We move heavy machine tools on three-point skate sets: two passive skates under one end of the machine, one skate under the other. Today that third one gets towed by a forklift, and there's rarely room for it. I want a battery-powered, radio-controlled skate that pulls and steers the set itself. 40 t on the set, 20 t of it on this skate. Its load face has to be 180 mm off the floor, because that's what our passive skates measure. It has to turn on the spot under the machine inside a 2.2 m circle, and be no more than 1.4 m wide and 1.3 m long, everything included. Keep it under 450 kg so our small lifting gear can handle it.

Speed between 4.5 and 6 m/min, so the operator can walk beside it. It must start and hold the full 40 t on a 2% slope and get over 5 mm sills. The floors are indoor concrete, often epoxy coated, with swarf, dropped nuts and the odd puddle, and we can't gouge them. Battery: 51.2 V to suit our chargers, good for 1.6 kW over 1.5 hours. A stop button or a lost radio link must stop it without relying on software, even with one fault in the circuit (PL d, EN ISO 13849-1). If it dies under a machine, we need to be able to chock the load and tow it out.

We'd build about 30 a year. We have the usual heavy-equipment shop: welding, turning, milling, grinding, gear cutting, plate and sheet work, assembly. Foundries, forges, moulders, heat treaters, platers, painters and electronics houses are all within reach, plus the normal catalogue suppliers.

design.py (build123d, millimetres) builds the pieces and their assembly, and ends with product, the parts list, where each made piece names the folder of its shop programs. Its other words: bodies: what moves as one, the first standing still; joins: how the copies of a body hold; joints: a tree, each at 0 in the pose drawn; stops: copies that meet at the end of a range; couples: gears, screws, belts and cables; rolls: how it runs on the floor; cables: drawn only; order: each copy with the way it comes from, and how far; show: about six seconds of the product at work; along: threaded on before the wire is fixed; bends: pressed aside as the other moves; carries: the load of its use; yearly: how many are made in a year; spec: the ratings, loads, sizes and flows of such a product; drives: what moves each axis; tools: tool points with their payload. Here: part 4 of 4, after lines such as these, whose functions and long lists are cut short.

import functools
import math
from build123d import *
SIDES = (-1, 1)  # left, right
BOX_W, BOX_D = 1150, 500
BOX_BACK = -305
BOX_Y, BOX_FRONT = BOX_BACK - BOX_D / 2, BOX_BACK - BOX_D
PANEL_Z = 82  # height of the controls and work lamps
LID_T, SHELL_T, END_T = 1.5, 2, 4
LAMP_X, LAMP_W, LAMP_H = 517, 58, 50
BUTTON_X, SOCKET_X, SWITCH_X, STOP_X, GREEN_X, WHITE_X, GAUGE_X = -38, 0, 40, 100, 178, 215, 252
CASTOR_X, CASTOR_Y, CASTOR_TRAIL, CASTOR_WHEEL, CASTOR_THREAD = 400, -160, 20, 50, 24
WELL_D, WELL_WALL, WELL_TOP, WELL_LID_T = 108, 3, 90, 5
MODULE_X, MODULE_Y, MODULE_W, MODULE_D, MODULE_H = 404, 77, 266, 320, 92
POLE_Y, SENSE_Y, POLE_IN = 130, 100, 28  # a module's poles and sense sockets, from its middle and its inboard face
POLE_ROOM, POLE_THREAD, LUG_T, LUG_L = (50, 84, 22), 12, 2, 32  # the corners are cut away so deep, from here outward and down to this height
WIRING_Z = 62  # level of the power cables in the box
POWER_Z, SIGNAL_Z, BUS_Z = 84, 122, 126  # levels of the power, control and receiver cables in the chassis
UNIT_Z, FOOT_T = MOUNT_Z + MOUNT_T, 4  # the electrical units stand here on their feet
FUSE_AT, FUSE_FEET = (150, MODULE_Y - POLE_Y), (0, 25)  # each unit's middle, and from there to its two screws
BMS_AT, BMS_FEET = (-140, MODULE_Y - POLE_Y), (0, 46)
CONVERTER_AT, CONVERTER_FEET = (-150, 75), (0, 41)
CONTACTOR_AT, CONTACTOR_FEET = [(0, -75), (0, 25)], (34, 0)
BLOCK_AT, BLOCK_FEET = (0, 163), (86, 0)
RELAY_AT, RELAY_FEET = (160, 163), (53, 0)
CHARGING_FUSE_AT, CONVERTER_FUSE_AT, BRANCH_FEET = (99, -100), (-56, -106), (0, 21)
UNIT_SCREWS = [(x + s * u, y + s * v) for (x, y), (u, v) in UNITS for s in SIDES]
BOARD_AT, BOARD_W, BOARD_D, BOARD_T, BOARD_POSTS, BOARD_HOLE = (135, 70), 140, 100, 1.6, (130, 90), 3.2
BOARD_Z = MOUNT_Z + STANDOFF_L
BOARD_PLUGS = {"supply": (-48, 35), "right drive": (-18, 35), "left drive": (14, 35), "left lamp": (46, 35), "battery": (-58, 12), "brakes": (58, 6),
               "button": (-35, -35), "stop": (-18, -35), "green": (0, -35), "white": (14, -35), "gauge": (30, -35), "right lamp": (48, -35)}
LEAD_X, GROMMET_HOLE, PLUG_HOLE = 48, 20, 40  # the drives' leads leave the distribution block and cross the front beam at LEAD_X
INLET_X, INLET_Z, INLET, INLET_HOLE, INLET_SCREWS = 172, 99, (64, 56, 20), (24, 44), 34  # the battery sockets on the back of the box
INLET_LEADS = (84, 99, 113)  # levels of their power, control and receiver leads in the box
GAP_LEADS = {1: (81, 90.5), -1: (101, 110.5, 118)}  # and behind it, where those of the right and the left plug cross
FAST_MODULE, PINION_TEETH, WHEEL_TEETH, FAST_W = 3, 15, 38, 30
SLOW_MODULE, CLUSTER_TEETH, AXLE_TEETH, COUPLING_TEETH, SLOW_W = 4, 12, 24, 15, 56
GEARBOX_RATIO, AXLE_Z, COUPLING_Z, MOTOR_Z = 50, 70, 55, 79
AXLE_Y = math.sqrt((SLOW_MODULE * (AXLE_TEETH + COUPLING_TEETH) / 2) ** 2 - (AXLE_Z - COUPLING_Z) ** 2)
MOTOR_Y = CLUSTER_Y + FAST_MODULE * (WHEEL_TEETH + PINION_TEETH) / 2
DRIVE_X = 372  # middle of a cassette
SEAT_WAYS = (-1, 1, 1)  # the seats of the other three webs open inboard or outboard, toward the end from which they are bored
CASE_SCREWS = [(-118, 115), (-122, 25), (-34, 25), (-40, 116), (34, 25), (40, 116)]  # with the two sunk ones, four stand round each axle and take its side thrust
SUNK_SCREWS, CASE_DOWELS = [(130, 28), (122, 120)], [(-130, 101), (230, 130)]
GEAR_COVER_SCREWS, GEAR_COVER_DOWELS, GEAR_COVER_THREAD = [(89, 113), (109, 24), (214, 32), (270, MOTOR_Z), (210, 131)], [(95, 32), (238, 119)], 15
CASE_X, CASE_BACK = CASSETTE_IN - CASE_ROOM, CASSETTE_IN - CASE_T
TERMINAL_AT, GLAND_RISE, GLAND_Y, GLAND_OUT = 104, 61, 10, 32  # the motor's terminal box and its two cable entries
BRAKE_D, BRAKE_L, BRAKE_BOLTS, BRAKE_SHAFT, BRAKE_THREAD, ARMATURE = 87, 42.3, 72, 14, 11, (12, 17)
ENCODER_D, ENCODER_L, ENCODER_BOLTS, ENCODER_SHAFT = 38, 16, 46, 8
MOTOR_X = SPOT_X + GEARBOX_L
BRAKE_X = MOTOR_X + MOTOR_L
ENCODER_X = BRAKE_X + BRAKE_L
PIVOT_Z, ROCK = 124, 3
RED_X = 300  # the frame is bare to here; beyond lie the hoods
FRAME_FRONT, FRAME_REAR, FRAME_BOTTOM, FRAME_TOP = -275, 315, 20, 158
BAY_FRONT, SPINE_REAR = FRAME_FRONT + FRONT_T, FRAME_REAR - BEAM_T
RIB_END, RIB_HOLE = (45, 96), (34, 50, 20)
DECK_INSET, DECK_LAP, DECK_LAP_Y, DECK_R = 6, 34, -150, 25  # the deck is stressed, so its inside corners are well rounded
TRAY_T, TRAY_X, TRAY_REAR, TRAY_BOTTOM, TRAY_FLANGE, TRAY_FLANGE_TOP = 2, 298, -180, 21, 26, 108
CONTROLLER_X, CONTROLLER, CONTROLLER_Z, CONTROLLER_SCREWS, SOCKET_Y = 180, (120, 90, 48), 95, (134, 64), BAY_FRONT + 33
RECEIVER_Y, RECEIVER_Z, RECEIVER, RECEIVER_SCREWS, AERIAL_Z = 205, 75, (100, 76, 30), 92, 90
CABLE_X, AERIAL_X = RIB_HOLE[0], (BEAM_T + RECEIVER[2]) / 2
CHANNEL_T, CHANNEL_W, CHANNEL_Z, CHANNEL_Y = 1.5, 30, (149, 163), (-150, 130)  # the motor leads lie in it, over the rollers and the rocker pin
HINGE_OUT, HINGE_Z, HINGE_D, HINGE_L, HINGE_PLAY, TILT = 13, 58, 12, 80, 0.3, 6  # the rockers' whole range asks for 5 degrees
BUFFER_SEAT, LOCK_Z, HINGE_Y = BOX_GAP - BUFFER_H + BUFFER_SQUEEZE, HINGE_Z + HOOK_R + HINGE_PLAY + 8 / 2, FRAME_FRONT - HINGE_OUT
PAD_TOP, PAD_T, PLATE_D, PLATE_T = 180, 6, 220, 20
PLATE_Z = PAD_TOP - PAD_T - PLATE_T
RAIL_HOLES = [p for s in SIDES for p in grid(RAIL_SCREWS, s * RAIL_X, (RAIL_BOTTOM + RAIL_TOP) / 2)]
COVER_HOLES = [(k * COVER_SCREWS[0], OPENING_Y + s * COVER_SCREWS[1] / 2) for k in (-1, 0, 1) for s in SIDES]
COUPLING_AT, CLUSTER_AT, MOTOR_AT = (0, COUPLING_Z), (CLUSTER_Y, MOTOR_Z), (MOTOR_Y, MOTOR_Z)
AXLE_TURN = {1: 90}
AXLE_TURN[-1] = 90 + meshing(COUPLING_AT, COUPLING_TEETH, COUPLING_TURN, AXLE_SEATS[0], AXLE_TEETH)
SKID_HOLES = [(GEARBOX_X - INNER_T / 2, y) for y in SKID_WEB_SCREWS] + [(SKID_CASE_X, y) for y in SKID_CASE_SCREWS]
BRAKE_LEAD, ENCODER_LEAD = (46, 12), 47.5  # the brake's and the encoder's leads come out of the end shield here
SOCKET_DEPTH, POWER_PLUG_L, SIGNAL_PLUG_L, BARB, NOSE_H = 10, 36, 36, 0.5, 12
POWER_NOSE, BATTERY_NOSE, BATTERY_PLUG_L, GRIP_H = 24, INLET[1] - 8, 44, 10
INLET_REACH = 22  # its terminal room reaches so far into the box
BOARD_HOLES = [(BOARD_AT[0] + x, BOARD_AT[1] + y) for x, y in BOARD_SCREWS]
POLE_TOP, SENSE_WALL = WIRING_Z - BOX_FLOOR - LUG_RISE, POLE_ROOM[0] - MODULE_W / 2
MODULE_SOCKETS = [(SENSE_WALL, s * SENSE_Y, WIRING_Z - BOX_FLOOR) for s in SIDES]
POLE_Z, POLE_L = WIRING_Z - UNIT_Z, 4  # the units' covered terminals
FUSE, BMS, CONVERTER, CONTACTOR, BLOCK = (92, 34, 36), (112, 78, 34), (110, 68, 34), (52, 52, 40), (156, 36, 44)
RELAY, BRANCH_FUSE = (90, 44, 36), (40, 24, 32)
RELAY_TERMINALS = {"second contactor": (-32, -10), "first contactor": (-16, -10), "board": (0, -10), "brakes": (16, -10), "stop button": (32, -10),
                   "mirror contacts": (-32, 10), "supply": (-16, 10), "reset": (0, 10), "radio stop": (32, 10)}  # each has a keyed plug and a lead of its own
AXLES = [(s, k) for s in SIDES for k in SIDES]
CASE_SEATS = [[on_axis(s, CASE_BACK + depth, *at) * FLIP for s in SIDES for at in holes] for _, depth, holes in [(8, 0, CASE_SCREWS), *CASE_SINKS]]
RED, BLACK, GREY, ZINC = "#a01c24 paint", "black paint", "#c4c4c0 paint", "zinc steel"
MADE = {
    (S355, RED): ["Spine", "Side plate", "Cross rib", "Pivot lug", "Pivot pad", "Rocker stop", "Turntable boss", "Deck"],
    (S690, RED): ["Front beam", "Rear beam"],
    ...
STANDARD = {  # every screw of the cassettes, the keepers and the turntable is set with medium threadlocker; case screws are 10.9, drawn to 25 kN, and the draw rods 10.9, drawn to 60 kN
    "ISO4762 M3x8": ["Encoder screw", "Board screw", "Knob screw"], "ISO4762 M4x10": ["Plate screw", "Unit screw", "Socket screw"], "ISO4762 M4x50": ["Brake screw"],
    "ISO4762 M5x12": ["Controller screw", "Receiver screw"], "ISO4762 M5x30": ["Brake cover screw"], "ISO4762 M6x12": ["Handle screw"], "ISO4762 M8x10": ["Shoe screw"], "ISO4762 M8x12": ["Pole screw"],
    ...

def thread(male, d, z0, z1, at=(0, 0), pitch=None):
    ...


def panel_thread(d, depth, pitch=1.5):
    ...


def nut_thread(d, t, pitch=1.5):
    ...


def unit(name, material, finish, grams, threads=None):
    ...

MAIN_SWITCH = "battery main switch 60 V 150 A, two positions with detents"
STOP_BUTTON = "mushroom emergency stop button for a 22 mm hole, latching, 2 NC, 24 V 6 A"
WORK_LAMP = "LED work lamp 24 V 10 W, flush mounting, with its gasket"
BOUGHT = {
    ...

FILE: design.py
    "Contactor": unit("DC contactor 80 V 100 A, coil 24 V 4 W, with a mirror contact", "PA6", "black plastic", 380),
    "Safety relay": unit("two-channel safety relay 24 V 2 W, PL e, with cross-short detection, feedback loop and monitored reset, 4 NO and 1 NC force-guided contacts 6 A", "PA6", "yellow plastic", 190),
    "Converter": unit("DC converter 48 V to 24 V 150 W, with input fuse", "aluminium", "aluminium", 380),
    "Distribution block": unit("covered distribution block, 2 poles, 125 A, with a 50 A fuse for each drive", "PA6", "grey plastic", 260),
    "Work lamp": unit(WORK_LAMP, "aluminium", "aluminium", 190),
    "Work lamp lens": unit(WORK_LAMP, "PC", "clear", 7),
    "Reset button": unit("push button 16 mm, momentary, 2 NO, 24 V", "stainless steel 304", "stainless steel", 14, panel_thread(16, 15, 1)),
    "Charging socket": unit("charging socket 22 mm with cap, 2 poles, 60 V 20 A, fused", "PA6", "black plastic", 32, panel_thread(22, 22)),
    "Main switch body": unit(MAIN_SWITCH, "PA6", "black plastic", 150, [thread(True, 22, 8, -SHELL_T, pitch=1.5)]),
    "Main switch spindle": unit(MAIN_SWITCH, "steel", ZINC, 18, [thread(False, 3, 14, 5)]),
    "Main switch knob": unit("wing knob for a 6 mm square spindle", "PA6", "black plastic", 6),
    "Main switch bezel": unit("bezel nut M22 x 1.5", "PA6", "black plastic", 10, [thread(False, 22, 0, 8, pitch=1.5)]),
    "Stop legend": unit("legend disc 60 mm for a 22 mm stop button", "ABS", "#d8d2a0 plastic", 3),
    "Stop button body": unit(STOP_BUTTON, "PA6", "black plastic", 14, panel_thread(22, 12)),
    "Stop button head": unit(STOP_BUTTON, "PA6", "red plastic", 14),
    "Stop button contacts": unit(STOP_BUTTON, "PA6", "grey plastic", 28),
    "Green lamp": unit("signal lamp 22 mm, LED, 24 V AC/DC, green, screw terminals", "PC", "#20d070 plastic", 17, panel_thread(22, 27)),
    "White lamp": unit("signal lamp 16 mm, LED, 24 V AC/DC, white, screw terminals", "PC", "white plastic", 9, panel_thread(16, 22, 1)),
    "Charge gauge": unit("LED bar gauge 24 V, CAN, for a 22 mm hole", "ABS", "black plastic", 30, panel_thread(22, 20)),
    "Panel nut": unit("panel nut M22 x 1.5", "PA6", "black plastic", 2, nut_thread(22, 5)),
    "Small panel nut": unit("panel nut M16 x 1", "brass", "nickel", 3, nut_thread(16, 3, 1)),
}
BOUGHT["Motor controller"]["threads"] = [{"male": False, "d": 12, "pitch": 1, "from": [s * CONTROLLER[0] / 2, CONTROLLER_Z - SIGNAL_Z, SOCKET_Y - BAY_FRONT],
                                          "to": [s * (CONTROLLER[0] / 2 - SOCKET_DEPTH), CONTROLLER_Z - SIGNAL_Z, SOCKET_Y - BAY_FRONT]} for s in SIDES]
BOUGHT["Battery module"]["threads"] += [{"male": False, "d": 12, "pitch": 1, "from": [x, y, z], "to": [x + SOCKET_DEPTH, y, z]} for x, y, z in MODULE_SOCKETS]
BOUGHT["Radio receiver"]["threads"] = [{"male": False, "d": 12, "pitch": 1, "from": [-RECEIVER[0] / 2, RIB_HOLE[1] - RECEIVER_Z, RECEIVER[2] / 2],
                                        "to": [SOCKET_DEPTH - RECEIVER[0] / 2, RIB_HOLE[1] - RECEIVER_Z, RECEIVER[2] / 2]}]
PIECES = {**{name: {"folder": name.lower().replace(" ", "_"), "material": material, "finish": finish} for (material, finish), names in MADE.items() for name in names},
          **{name: {"bought": size} for size, names in STANDARD.items() for name in names}, **BOUGHT}


# ---------------------------------------------------------------- bodies and joints

HANDS = ("left", "right")  # i counts the sides, a the axles: left front, left rear, right front, right rear


def run(name, each=1, k=0, skip=0):
    """The k-th run of so many copies of a piece."""
    return [f"{name}-{skip + k * each + n + 1}" for n in range(each)]


def runs(k, **counts):
    return [copy for name, each in counts.items() for copy in run(name.replace("_", " "), each, k)]


def one(name, k=0):
    return f"{name}-{k + 1}"


def treads(a):
    return runs(a, Inner_tread=1, Middle_tread=1, Roller_tread=1)


def axle_body(a):
    return treads(a) + runs(a, Axle=1, Roller_core=3, Bearing_sleeve=3, Long_key=2, Axle_gear=1, Axle_nut=1, Draw_rod=1, Draw_bolt_head=1)


def case_washers(i):
    return run("Case washer", len(CASE_SCREWS), i) + run("Case washer", len(SUNK_SCREWS), i, skip=len(CASE_SEATS[0]))


INNER_WEBS, CASES, GEAR_COVERS, SKIDS = ["Left inner web-1", "Inner web-1"], *[[f"{hand.capitalize()} {part}-1" for hand in HANDS] for part in ("gear case", "gear cover", "skid")]
BODIES, JOINTS, STOPS, COUPLES, DRIVES, WHEELS = {"chassis": []}, [], [], [], [], []
BODIES["turntable"] = runs(0, Load_plate=1, Load_pad=1, Wiper_ring=1, Centre_plug=1, Jacking_screw=2, Thrust_bearing_washer=1)
BODIES["box"] = runs(
    0, Box_shell=1, Box_end=2, Box_rib=2, Castor_well=2, Well_top=2, Castor_barrel=2, Castor_nut=2, Handle=4, Handle_screw=8, Lid=1, Lid_lug=4, Lug_nut=4, Lid_seal=1, Lid_screw=4,
    Coupling_shoe=2, Shoe_screw=4, Buffer=2, Buffer_nut=2, Battery_socket=2, Socket_screw=4, Battery_plug=2, Battery_module=2, Pole_lug=4, Pole_screw=4, Sense_plug=2, Battery_clamp=2, Clamp_pad=2,
    Clamp_stud=8, Clamp_nut=8, Rib_grommet=6, Plate_standoff=4, Mounting_plate=1, Plate_screw=4, Clinch_nut=len(UNIT_SCREWS), Unit_screw=len(UNIT_SCREWS), Main_fuse=1, Charging_fuse=1, Converter_fuse=1,
    Battery_manager=1, Converter=1, Contactor=2, Distribution_block=1, Safety_relay=1, Board_standoff=6, Control_board=1, Board_screw=6, Work_lamp=2, Work_lamp_lens=2, Lamp_stud=4, Lamp_nut=4,
    Reset_button=1, Charging_socket=1, Main_switch_body=1, Main_switch_bezel=1, Stop_legend=1, Stop_button_body=1, Stop_button_contacts=1, Green_lamp=1, White_lamp=1, Charge_gauge=1,
    Panel_nut=4, Small_panel_nut=2)
JOINTS += [
    {"name": "turntable", "type": "hinge", "on": "chassis", "moves": "turntable", "at": [0, 0, PLATE_Z], "axis": [0, 0, 1]},
    {"name": "box hinge", "type": "hinge", "on": "chassis", "moves": "box", "at": [0, HINGE_Y, HINGE_Z], "axis": [1, 0, 0], "range": [-TILT, TILT], "holds_by": "load"},
]
STOPS += [{"joint": "box hinge", "at": -TILT, "between": ["Box shell-1", "Coupling rail-1"]}, {"joint": "box hinge", "at": TILT, "between": ["Coupling shoe-1", "Coupling rail-1"]}]
for i, (s, hand) in enumerate(zip(SIDES, HANDS)):
    cassette, (front_gear, rear_gear) = f"{hand} cassette", run("Axle gear", 2, i)
    BODIES[cassette] = [INNER_WEBS[i], CASES[i], GEAR_COVERS[i], SKIDS[i], *case_washers(i)] + runs(
        i, Middle_web=2, Outer_web=1, Cross_plate=2, Rocker_bush=2, Middle_bush=2, Needle_bearing_outer_ring=8, Axle_thrust_bearing=4, Hub_bearing=2, Journal_bearing=6, Case_dowel=4,
        Case_screw=len(CASE_SCREWS), Sunk_case_screw=len(SUNK_SCREWS), Gear_cover_screw=len(GEAR_COVER_SCREWS), Skid_screw=len(SKID_HOLES), Gearbox_housing=1, Gearbox_washer=4, Gearbox_bolt=4,
        Motor_stator=1, Motor_screw=4, Brake_body=1, Brake_screw=3, Encoder_body=1, Encoder_screw=2, Brake_ring=1, Brake_cover=1, Brake_cover_screw=2)
    BODIES[f"{hand} front axle"], BODIES[f"{hand} rear axle"] = axle_body(2 * i), axle_body(2 * i + 1)
    BODIES[f"{hand} coupling gear"], BODIES[f"{hand} cluster gear"] = run("Coupling gear", 1, i), run("Cluster gear", 1, i)
    BODIES[f"{hand} pinion"] = runs(i, Pinion=1, Gearbox_output=1)
    BODIES[f"{hand} rotor"] = runs(i, Motor_rotor=1, Gearbox_input=1, Brake_disc=1, Encoder_disc=1)
    BODIES[f"{hand} castor fork"], BODIES[f"{hand} castor wheel"] = run("Castor fork", 1, i), run("Castor wheel", 1, i)
    across = {"type": "hinge", "on": cassette, "axis": [1, 0, 0]}
    JOINTS += [
        {**across, "name": f"{hand} rocker", "on": "chassis", "moves": cassette, "at": [s * DRIVE_X, 0, PIVOT_Z], "range": [-ROCK, ROCK], "holds_by": "load"},
        {**across, "name": f"{hand} drive", "moves": f"{hand} rear axle", "at": [s * DRIVE_X, AXLE_Y, AXLE_Z]},
        {**across, "name": f"{hand} front axle", "moves": f"{hand} front axle", "at": [s * DRIVE_X, -AXLE_Y, AXLE_Z]},
        *[{**across, "name": f"{hand} {gear}", "moves": f"{hand} {gear}", "at": [s * CASE_X, *at]} for gear, at in (("coupling gear", COUPLING_AT), ("cluster gear", CLUSTER_AT), ("pinion", MOTOR_AT))],
        {**across, "name": f"{hand} rotor", "moves": f"{hand} rotor", "at": [s * MOTOR_X, MOTOR_Y, MOTOR_Z]},
        {"name": f"{hand} castor swivel", "type": "hinge", "on": "box", "moves": f"{hand} castor fork", "at": [s * CASTOR_X, BOX_Y + CASTOR_Y, WELL_TOP], "axis": [0, 0, 1]},
        {**across, "name": f"{hand} castor wheel", "on": f"{hand} castor fork", "moves": f"{hand} castor wheel", "at": [s * CASTOR_X, BOX_Y + CASTOR_Y + CASTOR_TRAIL, CASTOR_WHEEL / 2]},
    ]
    WHEELS += [[f"{hand} front axle", *treads(2 * i)[::-1]], [f"{hand} drive", *treads(2 * i + 1)[::-1]], [f"{hand} castor wheel", one("Castor wheel", i)]]
    STOPS += [{"joint": f"{hand} rocker", "at": k * ROCK, "between": [one("Outer web", i), stop]} for k, stop in zip(SIDES, run("Rocker stop", 2, i))]
    COUPLES += [
        {"follows": f"{hand} coupling gear", "drive": f"{hand} drive", "ratio": -AXLE_TEETH / COUPLING_TEETH, "between": [one("Coupling gear", i), rear_gear]},
        {"follows": f"{hand} front axle", "drive": f"{hand} coupling gear", "ratio": -COUPLING_TEETH / AXLE_TEETH, "between": [front_gear, one("Coupling gear", i)]},
        {"follows": f"{hand} cluster gear", "drive": f"{hand} drive", "ratio": -AXLE_TEETH / CLUSTER_TEETH, "between": [one("Cluster gear", i), rear_gear]},
        {"follows": f"{hand} pinion", "drive": f"{hand} cluster gear", "ratio": -WHEEL_TEETH / PINION_TEETH, "between": [one("Pinion", i), one("Cluster gear", i)]},
        {"follows": f"{hand} rotor", "drive": f"{hand} pinion", "ratio": GEARBOX_RATIO, "between": [one("Gearbox input", i), one("Gearbox output", i)], "unit": True},
    ]
    # 253:1 at 89%, within the gearbox's ratings; 3000 rpm give 5.2 m/min. With 40 t a side needs 410 N m to roll, 690 to break away and 137 more for each 1% of slope;
    # to turn on the spot, where the rollers scrub, it needs up to 1620 at a friction of 0.7. Breaking away asks the floor for a friction of 0.1.
    DRIVES.append({"joint": f"{hand} drive", "by": [one("Motor stator", i), one("Motor rotor", i)], "rated": 1050, "peak": 2000, "speed": 70, "brake": True})
BODIES["stop button"], BODIES["main switch"] = ["Stop button head-1"], ["Main switch spindle-1", "Main switch knob-1", "Knob screw-1"]
JOINTS += [
    {"name": "stop button", "type": "slide", "on": "box", "moves": "stop button", "at": [STOP_X, BOX_FRONT, PANEL_Z], "axis": [0, 1, 0], "range": [0, 5], "holds_by": ["Stop button body-1", "Stop button head-1"]},
    {"name": "main switch", "type": "hinge", "on": "box", "moves": "main switch", "at": [SWITCH_X, BOX_FRONT, PANEL_Z], "axis": [0, -1, 0], "range": [0, 90], "holds_by": ["Main switch body-1", "Main switch spindle-1"]},
]


def joined(how, firsts, seconds):
    return [[a, b, how] for a in firsts for b in seconds]


def paired(how, firsts, seconds):
    return [[a, b, how] for a, b in zip(firsts, seconds)]


BEAMS, SIDE_PLATES, RIBS, LUGS = ["Front beam-1", "Rear beam-1"], run("Side plate", 2), run("Cross rib", 2), run("Pivot lug", 2)
JOINS = [  # welds: MAG fillets on the frame, whose cross beams are preheated, and on the cassettes, TIG on the box and the lid; the lugs' nuts are projection welded
    *joined("weld", BEAMS, ["Spine-1", *SIDE_PLATES]), *joined("weld", RIBS, ["Spine-1", "Turntable boss-1"]), ["Spine-1", "Turntable boss-1", "weld"], *paired("weld", RIBS, LUGS),
    *joined("weld", LUGS, ["Turntable boss-1"]), *paired("weld", run("Pivot pad", 2), SIDE_PLATES),
    *joined("weld", ["Deck-1"], ["Spine-1", "Turntable boss-1", *BEAMS, *LUGS, *run("Cable channel", 2)]), ["Spigot bush-1", "Turntable boss-1", "press"], ["Load pad-1", "Load plate-1", "glue"],
    ["Centre plug-1", "Load plate-1", "press"], *paired("press", run("Hinge pin", 2), run("Coupling rail", 2)),
    *paired("snap", run("Power plug", 4), 2 * run("Motor controller", 2)), *paired("snap", run("Battery plug", 2), run("Battery socket", 2)),
    *joined("weld", ["Box shell-1"], runs(0, Box_end=2, Box_rib=2, Castor_well=2)), *paired("weld", run("Castor well", 2), run("Well top", 2)),
    *joined("weld", ["Lid-1"], run("Lid lug", 4)), *paired("weld", run("Lug nut", 4), run("Lid lug", 4)), ["Lid seal-1", "Lid-1", "glue"], *paired("glue", run("Clamp pad", 2), run("Battery clamp", 2)),
    *joined("press", runs(0, Clamp_stud=8, Lamp_stud=4, Plate_standoff=4), ["Box shell-1"]), *joined("press", runs(0, Clinch_nut=len(UNIT_SCREWS), Board_standoff=len(BOARD_HOLES)), ["Mounting plate-1"]),
]
for i in range(2):
    webs = [INNER_WEBS[i], *runs(i, Middle_web=2, Outer_web=1)]
    JOINS += [
        *joined("weld", run("Rocker stop", 2, i), [SIDE_PLATES[i]]), *joined("weld", webs, run("Cross plate", 2, i)),
        *paired("press", run("Needle bearing outer ring", 8, i), 2 * webs), *paired("press", run("Rocker bush", 2, i), webs[::3]), *paired("press", run("Middle bush", 2, i), webs[1:3]),
        *paired("press", run("Journal bearing", 6, i), [holder for holder in (webs[0], CASES[i], GEAR_COVERS[i]) for _ in range(2)]), *joined("press", runs(i, Hub_bearing=2, Case_dowel=4), [CASES[i]]),
        [one("Encoder disc", i), one("Motor rotor", i), "press"],
    ]
for a in range(len(AXLES)):
    JOINS += [*paired("overmould", treads(a), run("Roller core", 3, a)), *joined("press", run("Long key", 2, a), [one("Axle", a)]), [one("Axle nut", a), one("Axle gear", a), "press"]]


# ---------------------------------------------------------------- cables

def laid(d, corners, body="chassis"):
    """The points and directions of a cable that runs straight between corners and rounds each by 3.25 diameters."""
    points = [Vector(p) for p in corners]
    ways = [(b - a).normalized() for a, b in zip(points, points[1:])]
    through = [(points[0], ways[0])]
    for corner, a, b in zip(points[1:], ways, ways[1:]):
        back = 3.25 * d * math.tan(math.radians(a.get_angle(b)) / 2)
        through += [(corner - a * back, a), (corner + b * back, b)]
    through.append((points[-1], ways[-1]))
    return [[body, [round(c, 2) for c in point], [round(c, 4) for c in way]] for point, way in through]


def cable(d, colour, *stretches):
    return {"d": d, "finish": f"{colour} rubber", "through": [point for stretch in stretches for point in stretch]}


def box_cable(d, colour, *corners):
    """Inside the box, with y from its middle; a corner without a height lies at the power cables' level."""
    return cable(d, colour, laid(d, [(p[0], BOX_Y + p[1], p[2] if len(p) == 3 else WIRING_Z) for p in corners], "box"))


def battery_lead(d, colour, s, level, *corners):
    """From the plug on side s along the gap to the far window of the front beam. That free length follows the hinge, and lets the plug be lifted out over the lid."""
    y = BOX_BACK + INLET[2] / 2
    first, *rest = laid(d, [(s * (INLET_X - INLET[0] / 2 - BATTERY_PLUG_L), y, level), (corners[0][0], y, level), *corners])
    return cable(d, colour, [["box", *first[1:]]], rest)


def from_plug(name, level):
    x, y = BOARD_AT[0] + BOARD_PLUGS[name][0], BOARD_AT[1] + BOARD_PLUGS[name][1]
    return (x, y, BOARD_Z + BOARD_T), (x, y, level)


def to_panel(x, depth, lead=22):
    """Straight into the back of a fitting in the front."""
    return (x, depth + lead - BOX_D / 2, PANEL_Z), (x, depth - BOX_D / 2, PANEL_Z)


POLE_X, SENSE_X = MODULE_X - MODULE_W / 2 + POLE_IN - LUG_L, MODULE_X + SENSE_WALL - SIGNAL_PLUG_L
POWER_Y, LINK_Y, SENSE_AT = MODULE_Y - POLE_Y, MODULE_Y + POLE_Y, MODULE_Y - SENSE_Y
FUSE_IN, FUSE_OUT = [FUSE_AT[0] + k * (FUSE[0] / 2 + POLE_L) for k in (1, -1)]
BMS_IN, BMS_OUT = [BMS_AT[0] + k * (BMS[0] / 2 + POLE_L) for k in SIDES]
BMS_SOCKETS = [(BMS_AT[0] + k * 30, BMS_AT[1] + 20) for k in (-1, 0, 1)]
BMS_TOP, COIL_Z, COIL_R = UNIT_Z + BMS[2] + 6, UNIT_Z + CONTACTOR[2] + 12, 22
CONTACTOR_POLES = [y + k * (CONTACTOR[1] / 2 + POLE_L) for _, y in CONTACTOR_AT for k in SIDES]
BLOCK_IN, BLOCK_OUT = [BLOCK_AT[1] + k * (BLOCK[1] / 2 + POLE_L) for k in SIDES]
CONVERTER_X, CONVERTER_Y = CONVERTER_AT[0] + CONVERTER[0] / 2 + POLE_L, CONVERTER_AT[1]
STUD_IN, STUD_OUT = SWITCH_X + 12, SWITCH_X - 12
PLUG_IN, PLUG_OUT = [CONTROLLER_X + k * (CONTROLLER[0] / 2 + POWER_PLUG_L) for k in SIDES]
TERMINAL_X, TERMINAL_Z, CHANNEL_X, CHANNEL_FLOOR = MOTOR_X + TERMINAL_AT - GLAND_OUT, MOTOR_Z + GLAND_RISE, RED_X + DECK_LAP, CHANNEL_Z[0] + CHANNEL_T
INLET_SIDE, INLET_ROOM = INLET_X - (INLET_HOLE[0] - 1) / 2, BOX_D / 2 - INLET_REACH
BRANCH_TOP, MIRROR_Z, RELAY_TOP = UNIT_Z + BRANCH_FUSE[2] + POLE_L, COIL_Z - 4, UNIT_Z + RELAY[2] + 6


def from_relay(name, level):
    x, y = RELAY_AT[0] + RELAY_TERMINALS[name][0], RELAY_AT[1] + RELAY_TERMINALS[name][1]
    return (x, y, RELAY_TOP), (x, y, level)


# Rails
#   51.2 V, 100 A fused: two modules in series, main fuse, main switch, two contactors, distribution block, both controllers; back through the battery manager. 16 mm2, then 2 x 6 mm2 fused at 50 A
#   by the battery sockets. The two thin branches have their fuses where they leave the 16 mm2: 25 A for charging, 10 A for the converter.
#   24 V, 6 A: converter, fed behind the main switch; by the safety relay's contacts to coils and brakes, and by the control board to that relay, lamps, gauge, receiver and the controllers' logic.
#   5 V, 0.1 A: the board's regulator for its processor and bus driver; each controller gives its own 5 V to the Hall sensors and the encoder.
# Loads and inputs
#   Each motor (36 A; limited to 66 A at low speed, which is 8.8 N m and spares the gearbox): its controller's bridge, by the 3 x 6 mm2 cable in the channel.
#   Each motor's Hall sensors and thermistor, encoder and brake (0.83 A): the feedback cable beside it; the board's brake output reaches it by the drive lead.
#   Work lamps (0.42 A each), signal lamps (0.02 A): the board's outputs, each by its own lead.
#   Stop circuit, with no processor in it: each of the safety relay's two channels runs through one contact of the stop button and one of the receiver's stop relays, which also open if the radio
#   is lost. Each contactor's coil (0.17 A) has a contact of that relay and a lead to itself, which passes neither the board nor the hinge. The other two contacts break the brakes' feed and
#   their return, so that no one short holds a brake off, and the board reads both. The relay closes again only on the reset button's own contact, and only if both contactors' mirror
#   contacts show them open. The board can switch the relay off but can't close it; it reads the relay's NC contact and the button's second one.
#   Receiver, gauge, battery manager and controllers: the CAN bus in their leads. Cell taps and thermistors: the sense leads to the battery manager.
CABLES = [
    box_cable(8, "red", (-POLE_X, LINK_Y), (-130, LINK_Y), (-80, LINK_Y, PANEL_Z), (80, LINK_Y, PANEL_Z), (130, LINK_Y), (POLE_X, LINK_Y)),
    box_cable(8, "red", (POLE_X, POWER_Y), (FUSE_IN, POWER_Y)),
    box_cable(8, "red", (FUSE_OUT, POWER_Y), (STUD_IN, POWER_Y), (STUD_IN, -110), *to_panel(STUD_IN, 58, 30)),
    box_cable(8, "red", (0, CONTACTOR_POLES[0]), (0, CONTACTOR_POLES[0] - 17), *to_panel(STUD_OUT, 58, 17)),
    box_cable(8, "red", (0, CONTACTOR_POLES[1]), (0, CONTACTOR_POLES[2])),
    box_cable(8, "red", (0, CONTACTOR_POLES[3]), (0, CONTACTOR_POLES[3] + 15), (LEAD_X, BLOCK_IN - 15), (LEAD_X, BLOCK_IN)),
    box_cable(8, "black", (-POLE_X, POWER_Y), (BMS_IN, POWER_Y)),
    box_cable(8, "black", (BMS_OUT, POWER_Y), (-LEAD_X, POWER_Y), (-LEAD_X, BLOCK_IN)),
    box_cable(5, "grey", (-SENSE_X, SENSE_AT), (-218, SENSE_AT), (-218, SENSE_AT, 104), (*BMS_SOCKETS[0], 104), (*BMS_SOCKETS[0], BMS_TOP)),
    box_cable(5, "grey", (SENSE_X, SENSE_AT), (190, SENSE_AT), (150, SENSE_AT, 76), (-40, SENSE_AT, 76), (-75, SENSE_AT, 101), (*BMS_SOCKETS[2], 101), (*BMS_SOCKETS[2], BMS_TOP)),
    box_cable(8, "red", (CHARGING_FUSE_AT[0], POWER_Y), (CHARGING_FUSE_AT[0], CHARGING_FUSE_AT[1] + BRANCH_FUSE[0] / 2 + POLE_L)),
    box_cable(4, "red", (*CHARGING_FUSE_AT, BRANCH_TOP), (*CHARGING_FUSE_AT, 102), (4, -165, 102), *to_panel(SOCKET_X + 4, 32, 33)),
    box_cable(4, "black", (BMS_OUT - 1.5, POWER_Y, WIRING_Z + 8), (BMS_OUT - 1.5, POWER_Y, 96), (BMS_OUT - 1.5, -100, 96), (-20, -150, 96), *to_panel(SOCKET_X - 4, 32, 33)),
    box_cable(8, "red", (0, CONVERTER_FUSE_AT[1]), (CONVERTER_FUSE_AT[0] + BRANCH_FUSE[0] / 2 + POLE_L, CONVERTER_FUSE_AT[1])),
    box_cable(4, "red", (*CONVERTER_FUSE_AT, BRANCH_TOP), (*CONVERTER_FUSE_AT, 110), (-70, -60, 110), (-70, CONVERTER_Y - 20, 110), (-70, CONVERTER_Y - 20), (CONVERTER_X, CONVERTER_Y - 20)),
    box_cable(4, "black", (-LEAD_X - 20, BLOCK_IN), (-LEAD_X - 20, CONVERTER_Y + 20), (CONVERTER_X, CONVERTER_Y + 20)),

    box_cable(5, "grey", *from_plug("supply", 97), (-72, CONVERTER_Y, 97), (-72, CONVERTER_Y), (CONVERTER_X, CONVERTER_Y)),
    box_cable(5, "grey", *from_plug("battery", 118), (*BMS_SOCKETS[1], 118), (*BMS_SOCKETS[1], BMS_TOP)),
    box_cable(4, "grey", *from_plug("button", 120), (BUTTON_X + 2.2, -150, 120), *to_panel(BUTTON_X + 2.2, 33, 27)),
    box_cable(4, "grey", *from_relay("supply", 119), (CONVERTER_X - 1.5, 140, 119), (CONVERTER_X - 1.5, CONVERTER_Y, 119), (CONVERTER_X - 1.5, CONVERTER_Y, WIRING_Z + 8)),
    box_cable(4, "yellow", *from_relay("first contactor", 112), (56, 110, 112), (56, 60, 112), (56, 0, COIL_Z), (56, CONTACTOR_AT[0][1], COIL_Z), (COIL_R, CONTACTOR_AT[0][1], COIL_Z)),
    box_cable(4, "yellow", *from_relay("second contactor", 106), (46, 120, 106), (46, 70, 106), (46, CONTACTOR_AT[1][1], COIL_Z), (COIL_R, CONTACTOR_AT[1][1], COIL_Z)),
    box_cable(4, "yellow", *from_relay("mirror contacts", 107), (30, 150, 107), (10, 115, 107), (0, 90, 107), (0, 64, MIRROR_Z), (0, CONTACTOR_AT[1][1] + COIL_R, MIRROR_Z)),
    box_cable(4, "yellow", (0, CONTACTOR_AT[1][1] - COIL_R, MIRROR_Z), (0, CONTACTOR_AT[0][1] + COIL_R, MIRROR_Z)),
    box_cable(4, "yellow", *from_relay("reset", 126), (-30, 150, 126), (-30, 10, 126), (BUTTON_X - 2.2, -35, 120), (BUTTON_X - 2.2, -150, 120), *to_panel(BUTTON_X - 2.2, 33, 27)),
    box_cable(5, "yellow", *from_relay("board", 110), (165, 70, 110), *from_plug("stop", 110)[::-1]),
    box_cable(4, "yellow", *from_relay("brakes", 104), *from_plug("brakes", 104)[::-1]),
    box_cable(5, "yellow", *from_relay("radio stop", INLET_LEADS[2]), (150, 210, INLET_LEADS[2]), (-60, INLET_ROOM + 10, INLET_LEADS[2]), (-INLET_SIDE, INLET_ROOM + 10, INLET_LEADS[2])),
    box_cable(5, "yellow", *from_relay("stop button", 120), (215, 110, 120), (215, -20, 120), (STOP_X + 5, -120, 120), *to_panel(STOP_X + 5, 46)),
    box_cable(4, "grey", *from_plug("green", 92), (GREEN_X, -150, 92), *to_panel(GREEN_X, 42)),
    box_cable(4, "grey", *from_plug("white", 92), (WHITE_X, -150, 92), *to_panel(WHITE_X, 36)),
    box_cable(5, "grey", *from_plug("gauge", 101), (228, -175, 101), *to_panel(GAUGE_X, 30, 20)),
    box_cable(5, "black", *from_plug("right lamp", 112), (183, -186, 112), (465, -186, 112), *to_panel(LAMP_X, 31, 33)),
    box_cable(5, "black", *from_plug("left lamp", 126), (-200, -186, 126), (-465, -186, 112), *to_panel(-LAMP_X, 31, 33)),
    battery_lead(6.5, "yellow", -1, GAP_LEADS[-1][2], (38, BAY_FRONT + 10, 119), (CABLE_X, TRAY_REAR - 22, BUS_Z), (CABLE_X, -150, BUS_Z), (CABLE_X, -100, RIB_HOLE[1]), (CABLE_X, 30, RIB_HOLE[1]),
                 (AERIAL_X, 90, RIB_HOLE[1]), (AERIAL_X, RECEIVER_Y - RECEIVER[0] / 2 - SIGNAL_PLUG_L, RIB_HOLE[1])),
    cable(3, "black", laid(3, [(AERIAL_X, RECEIVER_Y + RECEIVER[0] / 2 + 10, AERIAL_Z), (AERIAL_X, FRAME_REAR - 16, AERIAL_Z)])),
]
for s, hand in zip(SIDES, HANDS):
    cassette, wall, (rise, aside) = f"{hand} cassette", INLET_ROOM + 10, BRAKE_LEAD
    CABLES += [
        box_cable(11, "orange", (s * LEAD_X, BLOCK_OUT), (s * LEAD_X, wall, INLET_LEADS[0]), (s * INLET_SIDE, wall, INLET_LEADS[0])),
        box_cable(7, "grey", *from_plug(f"{hand} drive", INLET_LEADS[1]), (-s * 90, 160 + 30 * s, INLET_LEADS[1]), (-s * 90, wall, INLET_LEADS[1]), (-s * INLET_SIDE, wall, INLET_LEADS[1])),
        battery_lead(11, "orange", -s, GAP_LEADS[-s][0], (s * LEAD_X, SOCKET_Y, POWER_Z), (s * PLUG_IN, SOCKET_Y, POWER_Z)),
        battery_lead(7, "grey", -s, GAP_LEADS[-s][1], (s * LEAD_X, SOCKET_Y, SIGNAL_Z), (s * PLUG_IN, SOCKET_Y, SIGNAL_Z)),
        cable(3, "red", laid(3, [(s * (BRAKE_X + out), MOTOR_Y + aside, MOTOR_Z + up) for out, up in ((0, rise), (53, rise), (53, rise - 20), (BRAKE_L, rise - 20))], cassette)),
        cable(4, "green", laid(4, [(s * x, MOTOR_Y, MOTOR_Z + up) for x, up in ((BRAKE_X, ENCODER_LEAD), (ENCODER_X + 7.5, ENCODER_LEAD), (ENCODER_X + 7.5, ENCODER_D / 2 + 5))], cassette)),
    ]
    for d, colour, level, lane, k in ((11.5, "orange", POWER_Z, 21.5, -1), (6.5, "green", SIGNAL_Z, 8, 1)):
        x, z = s * (CHANNEL_X + lane), CHANNEL_FLOOR + d / 2 + 0.25
        CABLES.append(cable(d, colour, laid(d, [(s * PLUG_OUT, SOCKET_Y, level), (x, SOCKET_Y, level), (x, TRAY_REAR - 5, z), (x, CHANNEL_Y[1] + 4, z)]),
                            laid(d, [(s * out, MOTOR_Y + k * GLAND_Y, TERMINAL_Z) for out in (TERMINAL_X - 4, TERMINAL_X)], cassette)))


# ---------------------------------------------------------------- order of assembly

ABOVE, BELOW, FRONT, REAR = (0, 0, 1), (0, 0, -1), (0, -1, 0), (0, 1, 0)


def put(copies, way=None, travel=60):
    return {"put": [copies] if isinstance(copies, str) else copies, **({"from": list(way), "travel": travel} if way else {})}


def led(copies, *moves):
    return {**put(copies), "path": [list(move) for move in moves]}


def group(name, *steps):
    return {"group": name, "steps": list(steps)}


def roller(name, core, tread):
    return [group(name, put(core), {**put(tread), "in_place": "poured"}), put(f"@{name}", BELOW, 150)]


def bearing_steps(s, a):
    """Each bearing is pressed to its shoulder, the middle ones from the bay beside them, and its sleeve is slid in. The gear goes into the inner one."""
    out, inward, rings, sleeves = (s, 0, 0), (-s, 0, 0), run("Needle bearing outer ring", 4, a), run("Bearing sleeve", 3, a)
    middle = [led(copies[n], (35 * s * way, 0, 0), (0, 0, -120)) for n, way in enumerate(SEAT_WAYS[:2]) for copies in (rings[1:], sleeves)]
    return [put(rings[0], inward), *middle, put(rings[3], out), put(sleeves[2], out), put(one("Axle thrust bearing", 2 * a), inward),
            group(f"axle gear {a + 1}", put(one("Axle gear", a)), put(one("Axle nut", a), inward)), put(f"@axle gear {a + 1}", inward, 90), put(one("Axle thrust bearing", 2 * a + 1), inward)]


def axle_steps(s, a):
    """The rollers rise on a cradle between the loose sleeves. The axle is pushed in by hand, bay by bay, and each sleeve and roller is turned until the keys enter it.
    A worn roller comes out the same way."""
    keyway = Vector(0, 0, 1).rotate(Axis.X, -AXLE_TURN[AXLES[a][1]])
    keys = [put(copy, tuple(keyway * k), 20) for copy, k in zip(run("Long key", 2, a), SIDES)]
    rollers = [step for n, pair in enumerate(zip(run("Roller core", 3, a), treads(a))) for step in roller(f"roller {3 * a + n + 1}", *pair)]
    return [*rollers, group(f"axle {a + 1}", put(one("Axle", a)), *keys), put(f"@axle {a + 1}", (s, 0, 0), 420),
            group(f"draw bolt {a + 1}", put(one("Draw rod", a)), put(one("Draw bolt head", a), (s, 0, 0))), put(f"@draw bolt {a + 1}", (s, 0, 0), 460)]


def gearmotor_steps(s, i):
    out = (s, 0, 0)
    return [put(runs(i, Gearbox_housing=1, Gearbox_output=1, Gearbox_input=1)), put(runs(i, Motor_stator=1, Motor_rotor=1), out), put(run("Motor screw", 4, i), out, 40),
            put(runs(i, Brake_body=1, Brake_disc=1), out, 80), put(run("Brake screw", 3, i), out, 70), put(runs(i, Encoder_body=1, Encoder_disc=1), out, 30), put(run("Encoder screw", 2, i), out, 30),
            put(one("Brake ring", i), out, 80), put(one("Brake cover", i), out, 40), put(run("Brake cover screw", 2, i), out, 40)]


def cassette_steps(s, i):
    out, inward, hand, journals, dowels = (s, 0, 0), (-s, 0, 0), HANDS[i], run("Journal bearing", 6, i), run("Case dowel", 4, i)
    return [put(one("Middle web", 2 * i)), put(one("Cross plate", 2 * i), FRONT), put([one("Middle web", 2 * i + 1), one("Outer web", i)], REAR, 360), put(one("Cross plate", 2 * i + 1), REAR),
            put(INNER_WEBS[i], inward), led(run("Middle bush", 2, i), (30 * s, 0, 0), (0, 0, 70)), put([one("Rocker bush", 2 * i), *journals[:2]], inward), put(one("Rocker bush", 2 * i + 1), out),
            *bearing_steps(s, 2 * i), *bearing_steps(s, 2 * i + 1), put(one("Coupling gear", i), inward, 130),
            group(f"{hand} gear case", put(CASES[i]), put([*run("Hub bearing", 2, i), journals[2], *dowels[:2]], out, 90), put([journals[3], *dowels[2:]], inward, 40)),
            put(f"@{hand} gear case", inward, 110), put(case_washers(i) + run("Gearbox washer", 4, i), inward, 30), put(runs(i, Case_screw=len(CASE_SCREWS), Sunk_case_screw=len(SUNK_SCREWS)), inward, 140),
            group(f"{hand} gearmotor", *gearmotor_steps(s, i)), put(f"@{hand} gearmotor", out, 400), put(run("Gearbox bolt", 4, i), inward, 150),
            put(one("Cluster gear", i), inward, 190), put(one("Pinion", i), inward, 190),
            group(f"{hand} gear cover", put(GEAR_COVERS[i]), put(journals[4:], out, 70)), put(f"@{hand} gear cover", inward, 70), put(run("Gear cover screw", len(GEAR_COVER_SCREWS), i), inward, 80),
            put(SKIDS[i], BELOW, 30), put(run("Skid screw", len(SKID_HOLES), i), BELOW, 30), *axle_steps(s, 2 * i), *axle_steps(s, 2 * i + 1)]


def each_side(steps):
    return [step for i, s in enumerate(SIDES) for step in steps(i, (s, 0, 0), (-s, 0, 0))]


BOX_STEPS = [
    put("Box shell-1"), *each_side(lambda i, out, inward: [put(one("Box rib", i), out, 360), put(one("Box end", i), out)]), put(run("Castor well", 2), ABOVE, 120), put(run("Well top", 2), ABOVE),
    put(runs(0, Clamp_stud=8, Plate_standoff=4), BELOW, 30), put(run("Lamp stud", 4), FRONT, 30),
    *each_side(lambda i, out, inward: [put(run("Handle", 2, i), out), put(run("Handle screw", 4, i), inward, 40), put(runs(i, Castor_barrel=1, Castor_fork=1, Castor_wheel=1), BELOW, 130),
                                       led(runs(i, Work_lamp=1, Work_lamp_lens=1), (0, 30, 0), (0, 0, 90)), put(run("Rib grommet", 3, i), out, 30)]),
    put(run("Castor nut", 2), ABOVE), put(run("Lamp nut", 4), REAR, 30), put(runs(0, Coupling_shoe=2, Battery_socket=2), REAR), put(runs(0, Shoe_screw=4, Socket_screw=4), FRONT, 40),
    put(run("Buffer", 2), REAR), put(run("Buffer nut", 2), FRONT, 30),
    put(["Main switch body-1", "Main switch spindle-1"], REAR), put("Main switch bezel-1", FRONT), put("Main switch knob-1", FRONT), put("Knob screw-1", FRONT),
    put("Stop legend-1", FRONT), put(["Stop button body-1", "Stop button head-1"], FRONT),
    put(runs(0, Reset_button=1, Charging_socket=1, Green_lamp=1, White_lamp=1, Charge_gauge=1), FRONT), put(runs(0, Panel_nut=4, Small_panel_nut=2), REAR, 50), put("Stop button contacts-1", REAR, 30),
    group("electrics", put("Mounting plate-1"), put(runs(0, Clinch_nut=len(UNIT_SCREWS), Board_standoff=len(BOARD_HOLES)), BELOW, 30),
          put(runs(0, Main_fuse=1, Charging_fuse=1, Converter_fuse=1, Battery_manager=1, Converter=1, Contactor=2, Distribution_block=1, Safety_relay=1), ABOVE),
          put(run("Unit screw", len(UNIT_SCREWS)), ABOVE, 70),
          put("Control board-1", ABOVE), put(run("Board screw", len(BOARD_HOLES)), ABOVE)),
    put("@electrics", ABOVE, 120), put(run("Plate screw", 4), ABOVE, 110),
    led(run("Battery module", 2), (0, -10, 0), (0, 0, 120)), put(run("Pole lug", 4), ABOVE, 90), put(run("Pole screw", 4), ABOVE, 90),
    *each_side(lambda i, out, inward: [led(one("Sense plug", i), (12 * inward[0], 0, 0), (0, 0, 90))]),
    *each_side(lambda i, out, inward: [group(f"{HANDS[i]} clamp", put(one("Battery clamp", i)), put(one("Clamp pad", i), BELOW, 110)), put(f"@{HANDS[i]} clamp", ABOVE, 120)]), put(run("Clamp nut", 8), ABOVE, 110),
    group("lid", put("Lid-1"), put(run("Lid lug", 4), BELOW), *each_side(lambda i, out, inward: [put(run("Lug nut", 2, i), inward)]), put("Lid seal-1", BELOW, 80)),
    put("@lid", ABOVE, 90), *each_side(lambda i, out, inward: [put(run("Lid screw", 2, i), out)]),
]
ORDER = [
    put("Spine-1"), *each_side(lambda i, out, inward: [put(RIBS[i], out), put(LUGS[i], ABOVE)]), put("Turntable boss-1", ABOVE, 100), put(BEAMS[0], FRONT), put(BEAMS[1], REAR),
    *each_side(lambda i, out, inward: [put(SIDE_PLATES[i], out), put(runs(i, Rocker_stop=2, Pivot_pad=1), inward)]), put("Deck-1", ABOVE), put(run("Cable channel", 2), ABOVE), put("Spigot bush-1", ABOVE, 70),
    put(run("Motor controller", 2), BELOW, 160), put(run("Controller screw", 8), REAR, 60), put("Bay tray-1", BELOW, 160), put(run("Tray screw", 4), REAR, 40),
    put("Radio receiver-1", BELOW, 130), put(run("Receiver screw", 2), (1, 0, 0)), put("Signal plug-5", FRONT, 20), put("Tray grommet-3", REAR, 30), put("Aerial-1", REAR),
    *each_side(lambda i, out, inward: [group(f"{HANDS[i]} cassette", *cassette_steps(out[0], i)), put(f"@{HANDS[i]} cassette", BELOW, 170), put(one("Rocker pin", i), out, 445),
                                       put(one("Keeper plate", i), BELOW, 100), put(run("Keeper screw", 2, i), out),
                                       put([one("Power plug", 2 + i), one("Signal plug", 2 + i)], out, 80), put(runs(i, Tray_grommet=1, Power_grommet=1), out, 30)]),
    put(["Thrust bearing-1", "Thrust bearing washer-1"], ABOVE),
    group("turntable", put("Load plate-1"), put("Load pad-1", ABOVE), put(run("Jacking screw", 2), ABOVE, 40), put("Wiper ring-1", BELOW)), put("@turntable", ABOVE, 80),
    put("Retaining screw-1", ABOVE, 110), put("Centre plug-1", ABOVE, 30),
    *each_side(lambda i, out, inward: [put(f"{HANDS[i].capitalize()} hood-1", out, 300), put(runs(i, Hood_screw=4, Lifting_point=2), out),
                                       group(f"{HANDS[i]} rail", put(one("Coupling rail", i)), put(one("Hinge pin", i), out, 100)), put(f"@{HANDS[i]} rail", FRONT)]),
    put(run("Rail screw", len(RAIL_HOLES)), FRONT),
    *each_side(lambda i, out, inward: [led(one(name, i), (15 * inward[0], 0, 0), (0, 0, 120)) for name in ("Power plug", "Signal plug")]),
    put("Service cover-1", ABOVE), put(run("Cover screw", len(COVER_HOLES)), ABOVE),
    group("box", *BOX_STEPS), put("@box", ABOVE, 190),
    *each_side(lambda i, out, inward: [put(one("Locking screw", i), out, 70)]),
    *each_side(lambda i, out, inward: [led(one("Battery plug", i), (15 * inward[0], 0, 0), (30 * inward[0], 0, 95))])[::-1],  # the left plug's leads lie on the right one's
]

PAYLOAD_KG = 20000  # this skate's half of the set's 40 t

product = {
    "name": "Battery-powered load moving skate",
    "yearly": 30,
    "pieces": PIECES,
    "bodies": BODIES,
    "joins": JOINS,
    "joints": JOINTS,
    "stops": STOPS,
    "couples": COUPLES,
    "bends": [[buffer, "Front beam-1"] for buffer in run("Buffer", 2)],
    "drives": DRIVES,
    "rolls": {"along": [0, -1, 0], "wheels": WHEELS},
    "tools": [{"on": "Load pad-1", "at": [0, 0, PAD_TOP], "payload_kg": PAYLOAD_KG}],
    "carries": [{"on": ["Load pad-1"], "newtons": round(9.81 * PAYLOAD_KG)}],
    "cables": CABLES,
    "order": ORDER,
    "show": [
        {"light": True, "seconds": 0.3},
        {"move": {"roll": 600}, "seconds": 2.2},
        {"move": {"turntable": 180}, "seconds": 1.3},
        {"move": {"roll": 0, "turntable": 90}, "seconds": 2.2},
        {"move": {"stop button": 5}, "seconds": 0.3},
    ],
    "spec": {"grams": 330000, "volts": 51.2, "watts": 1600, "run_hours": 1.5},
}
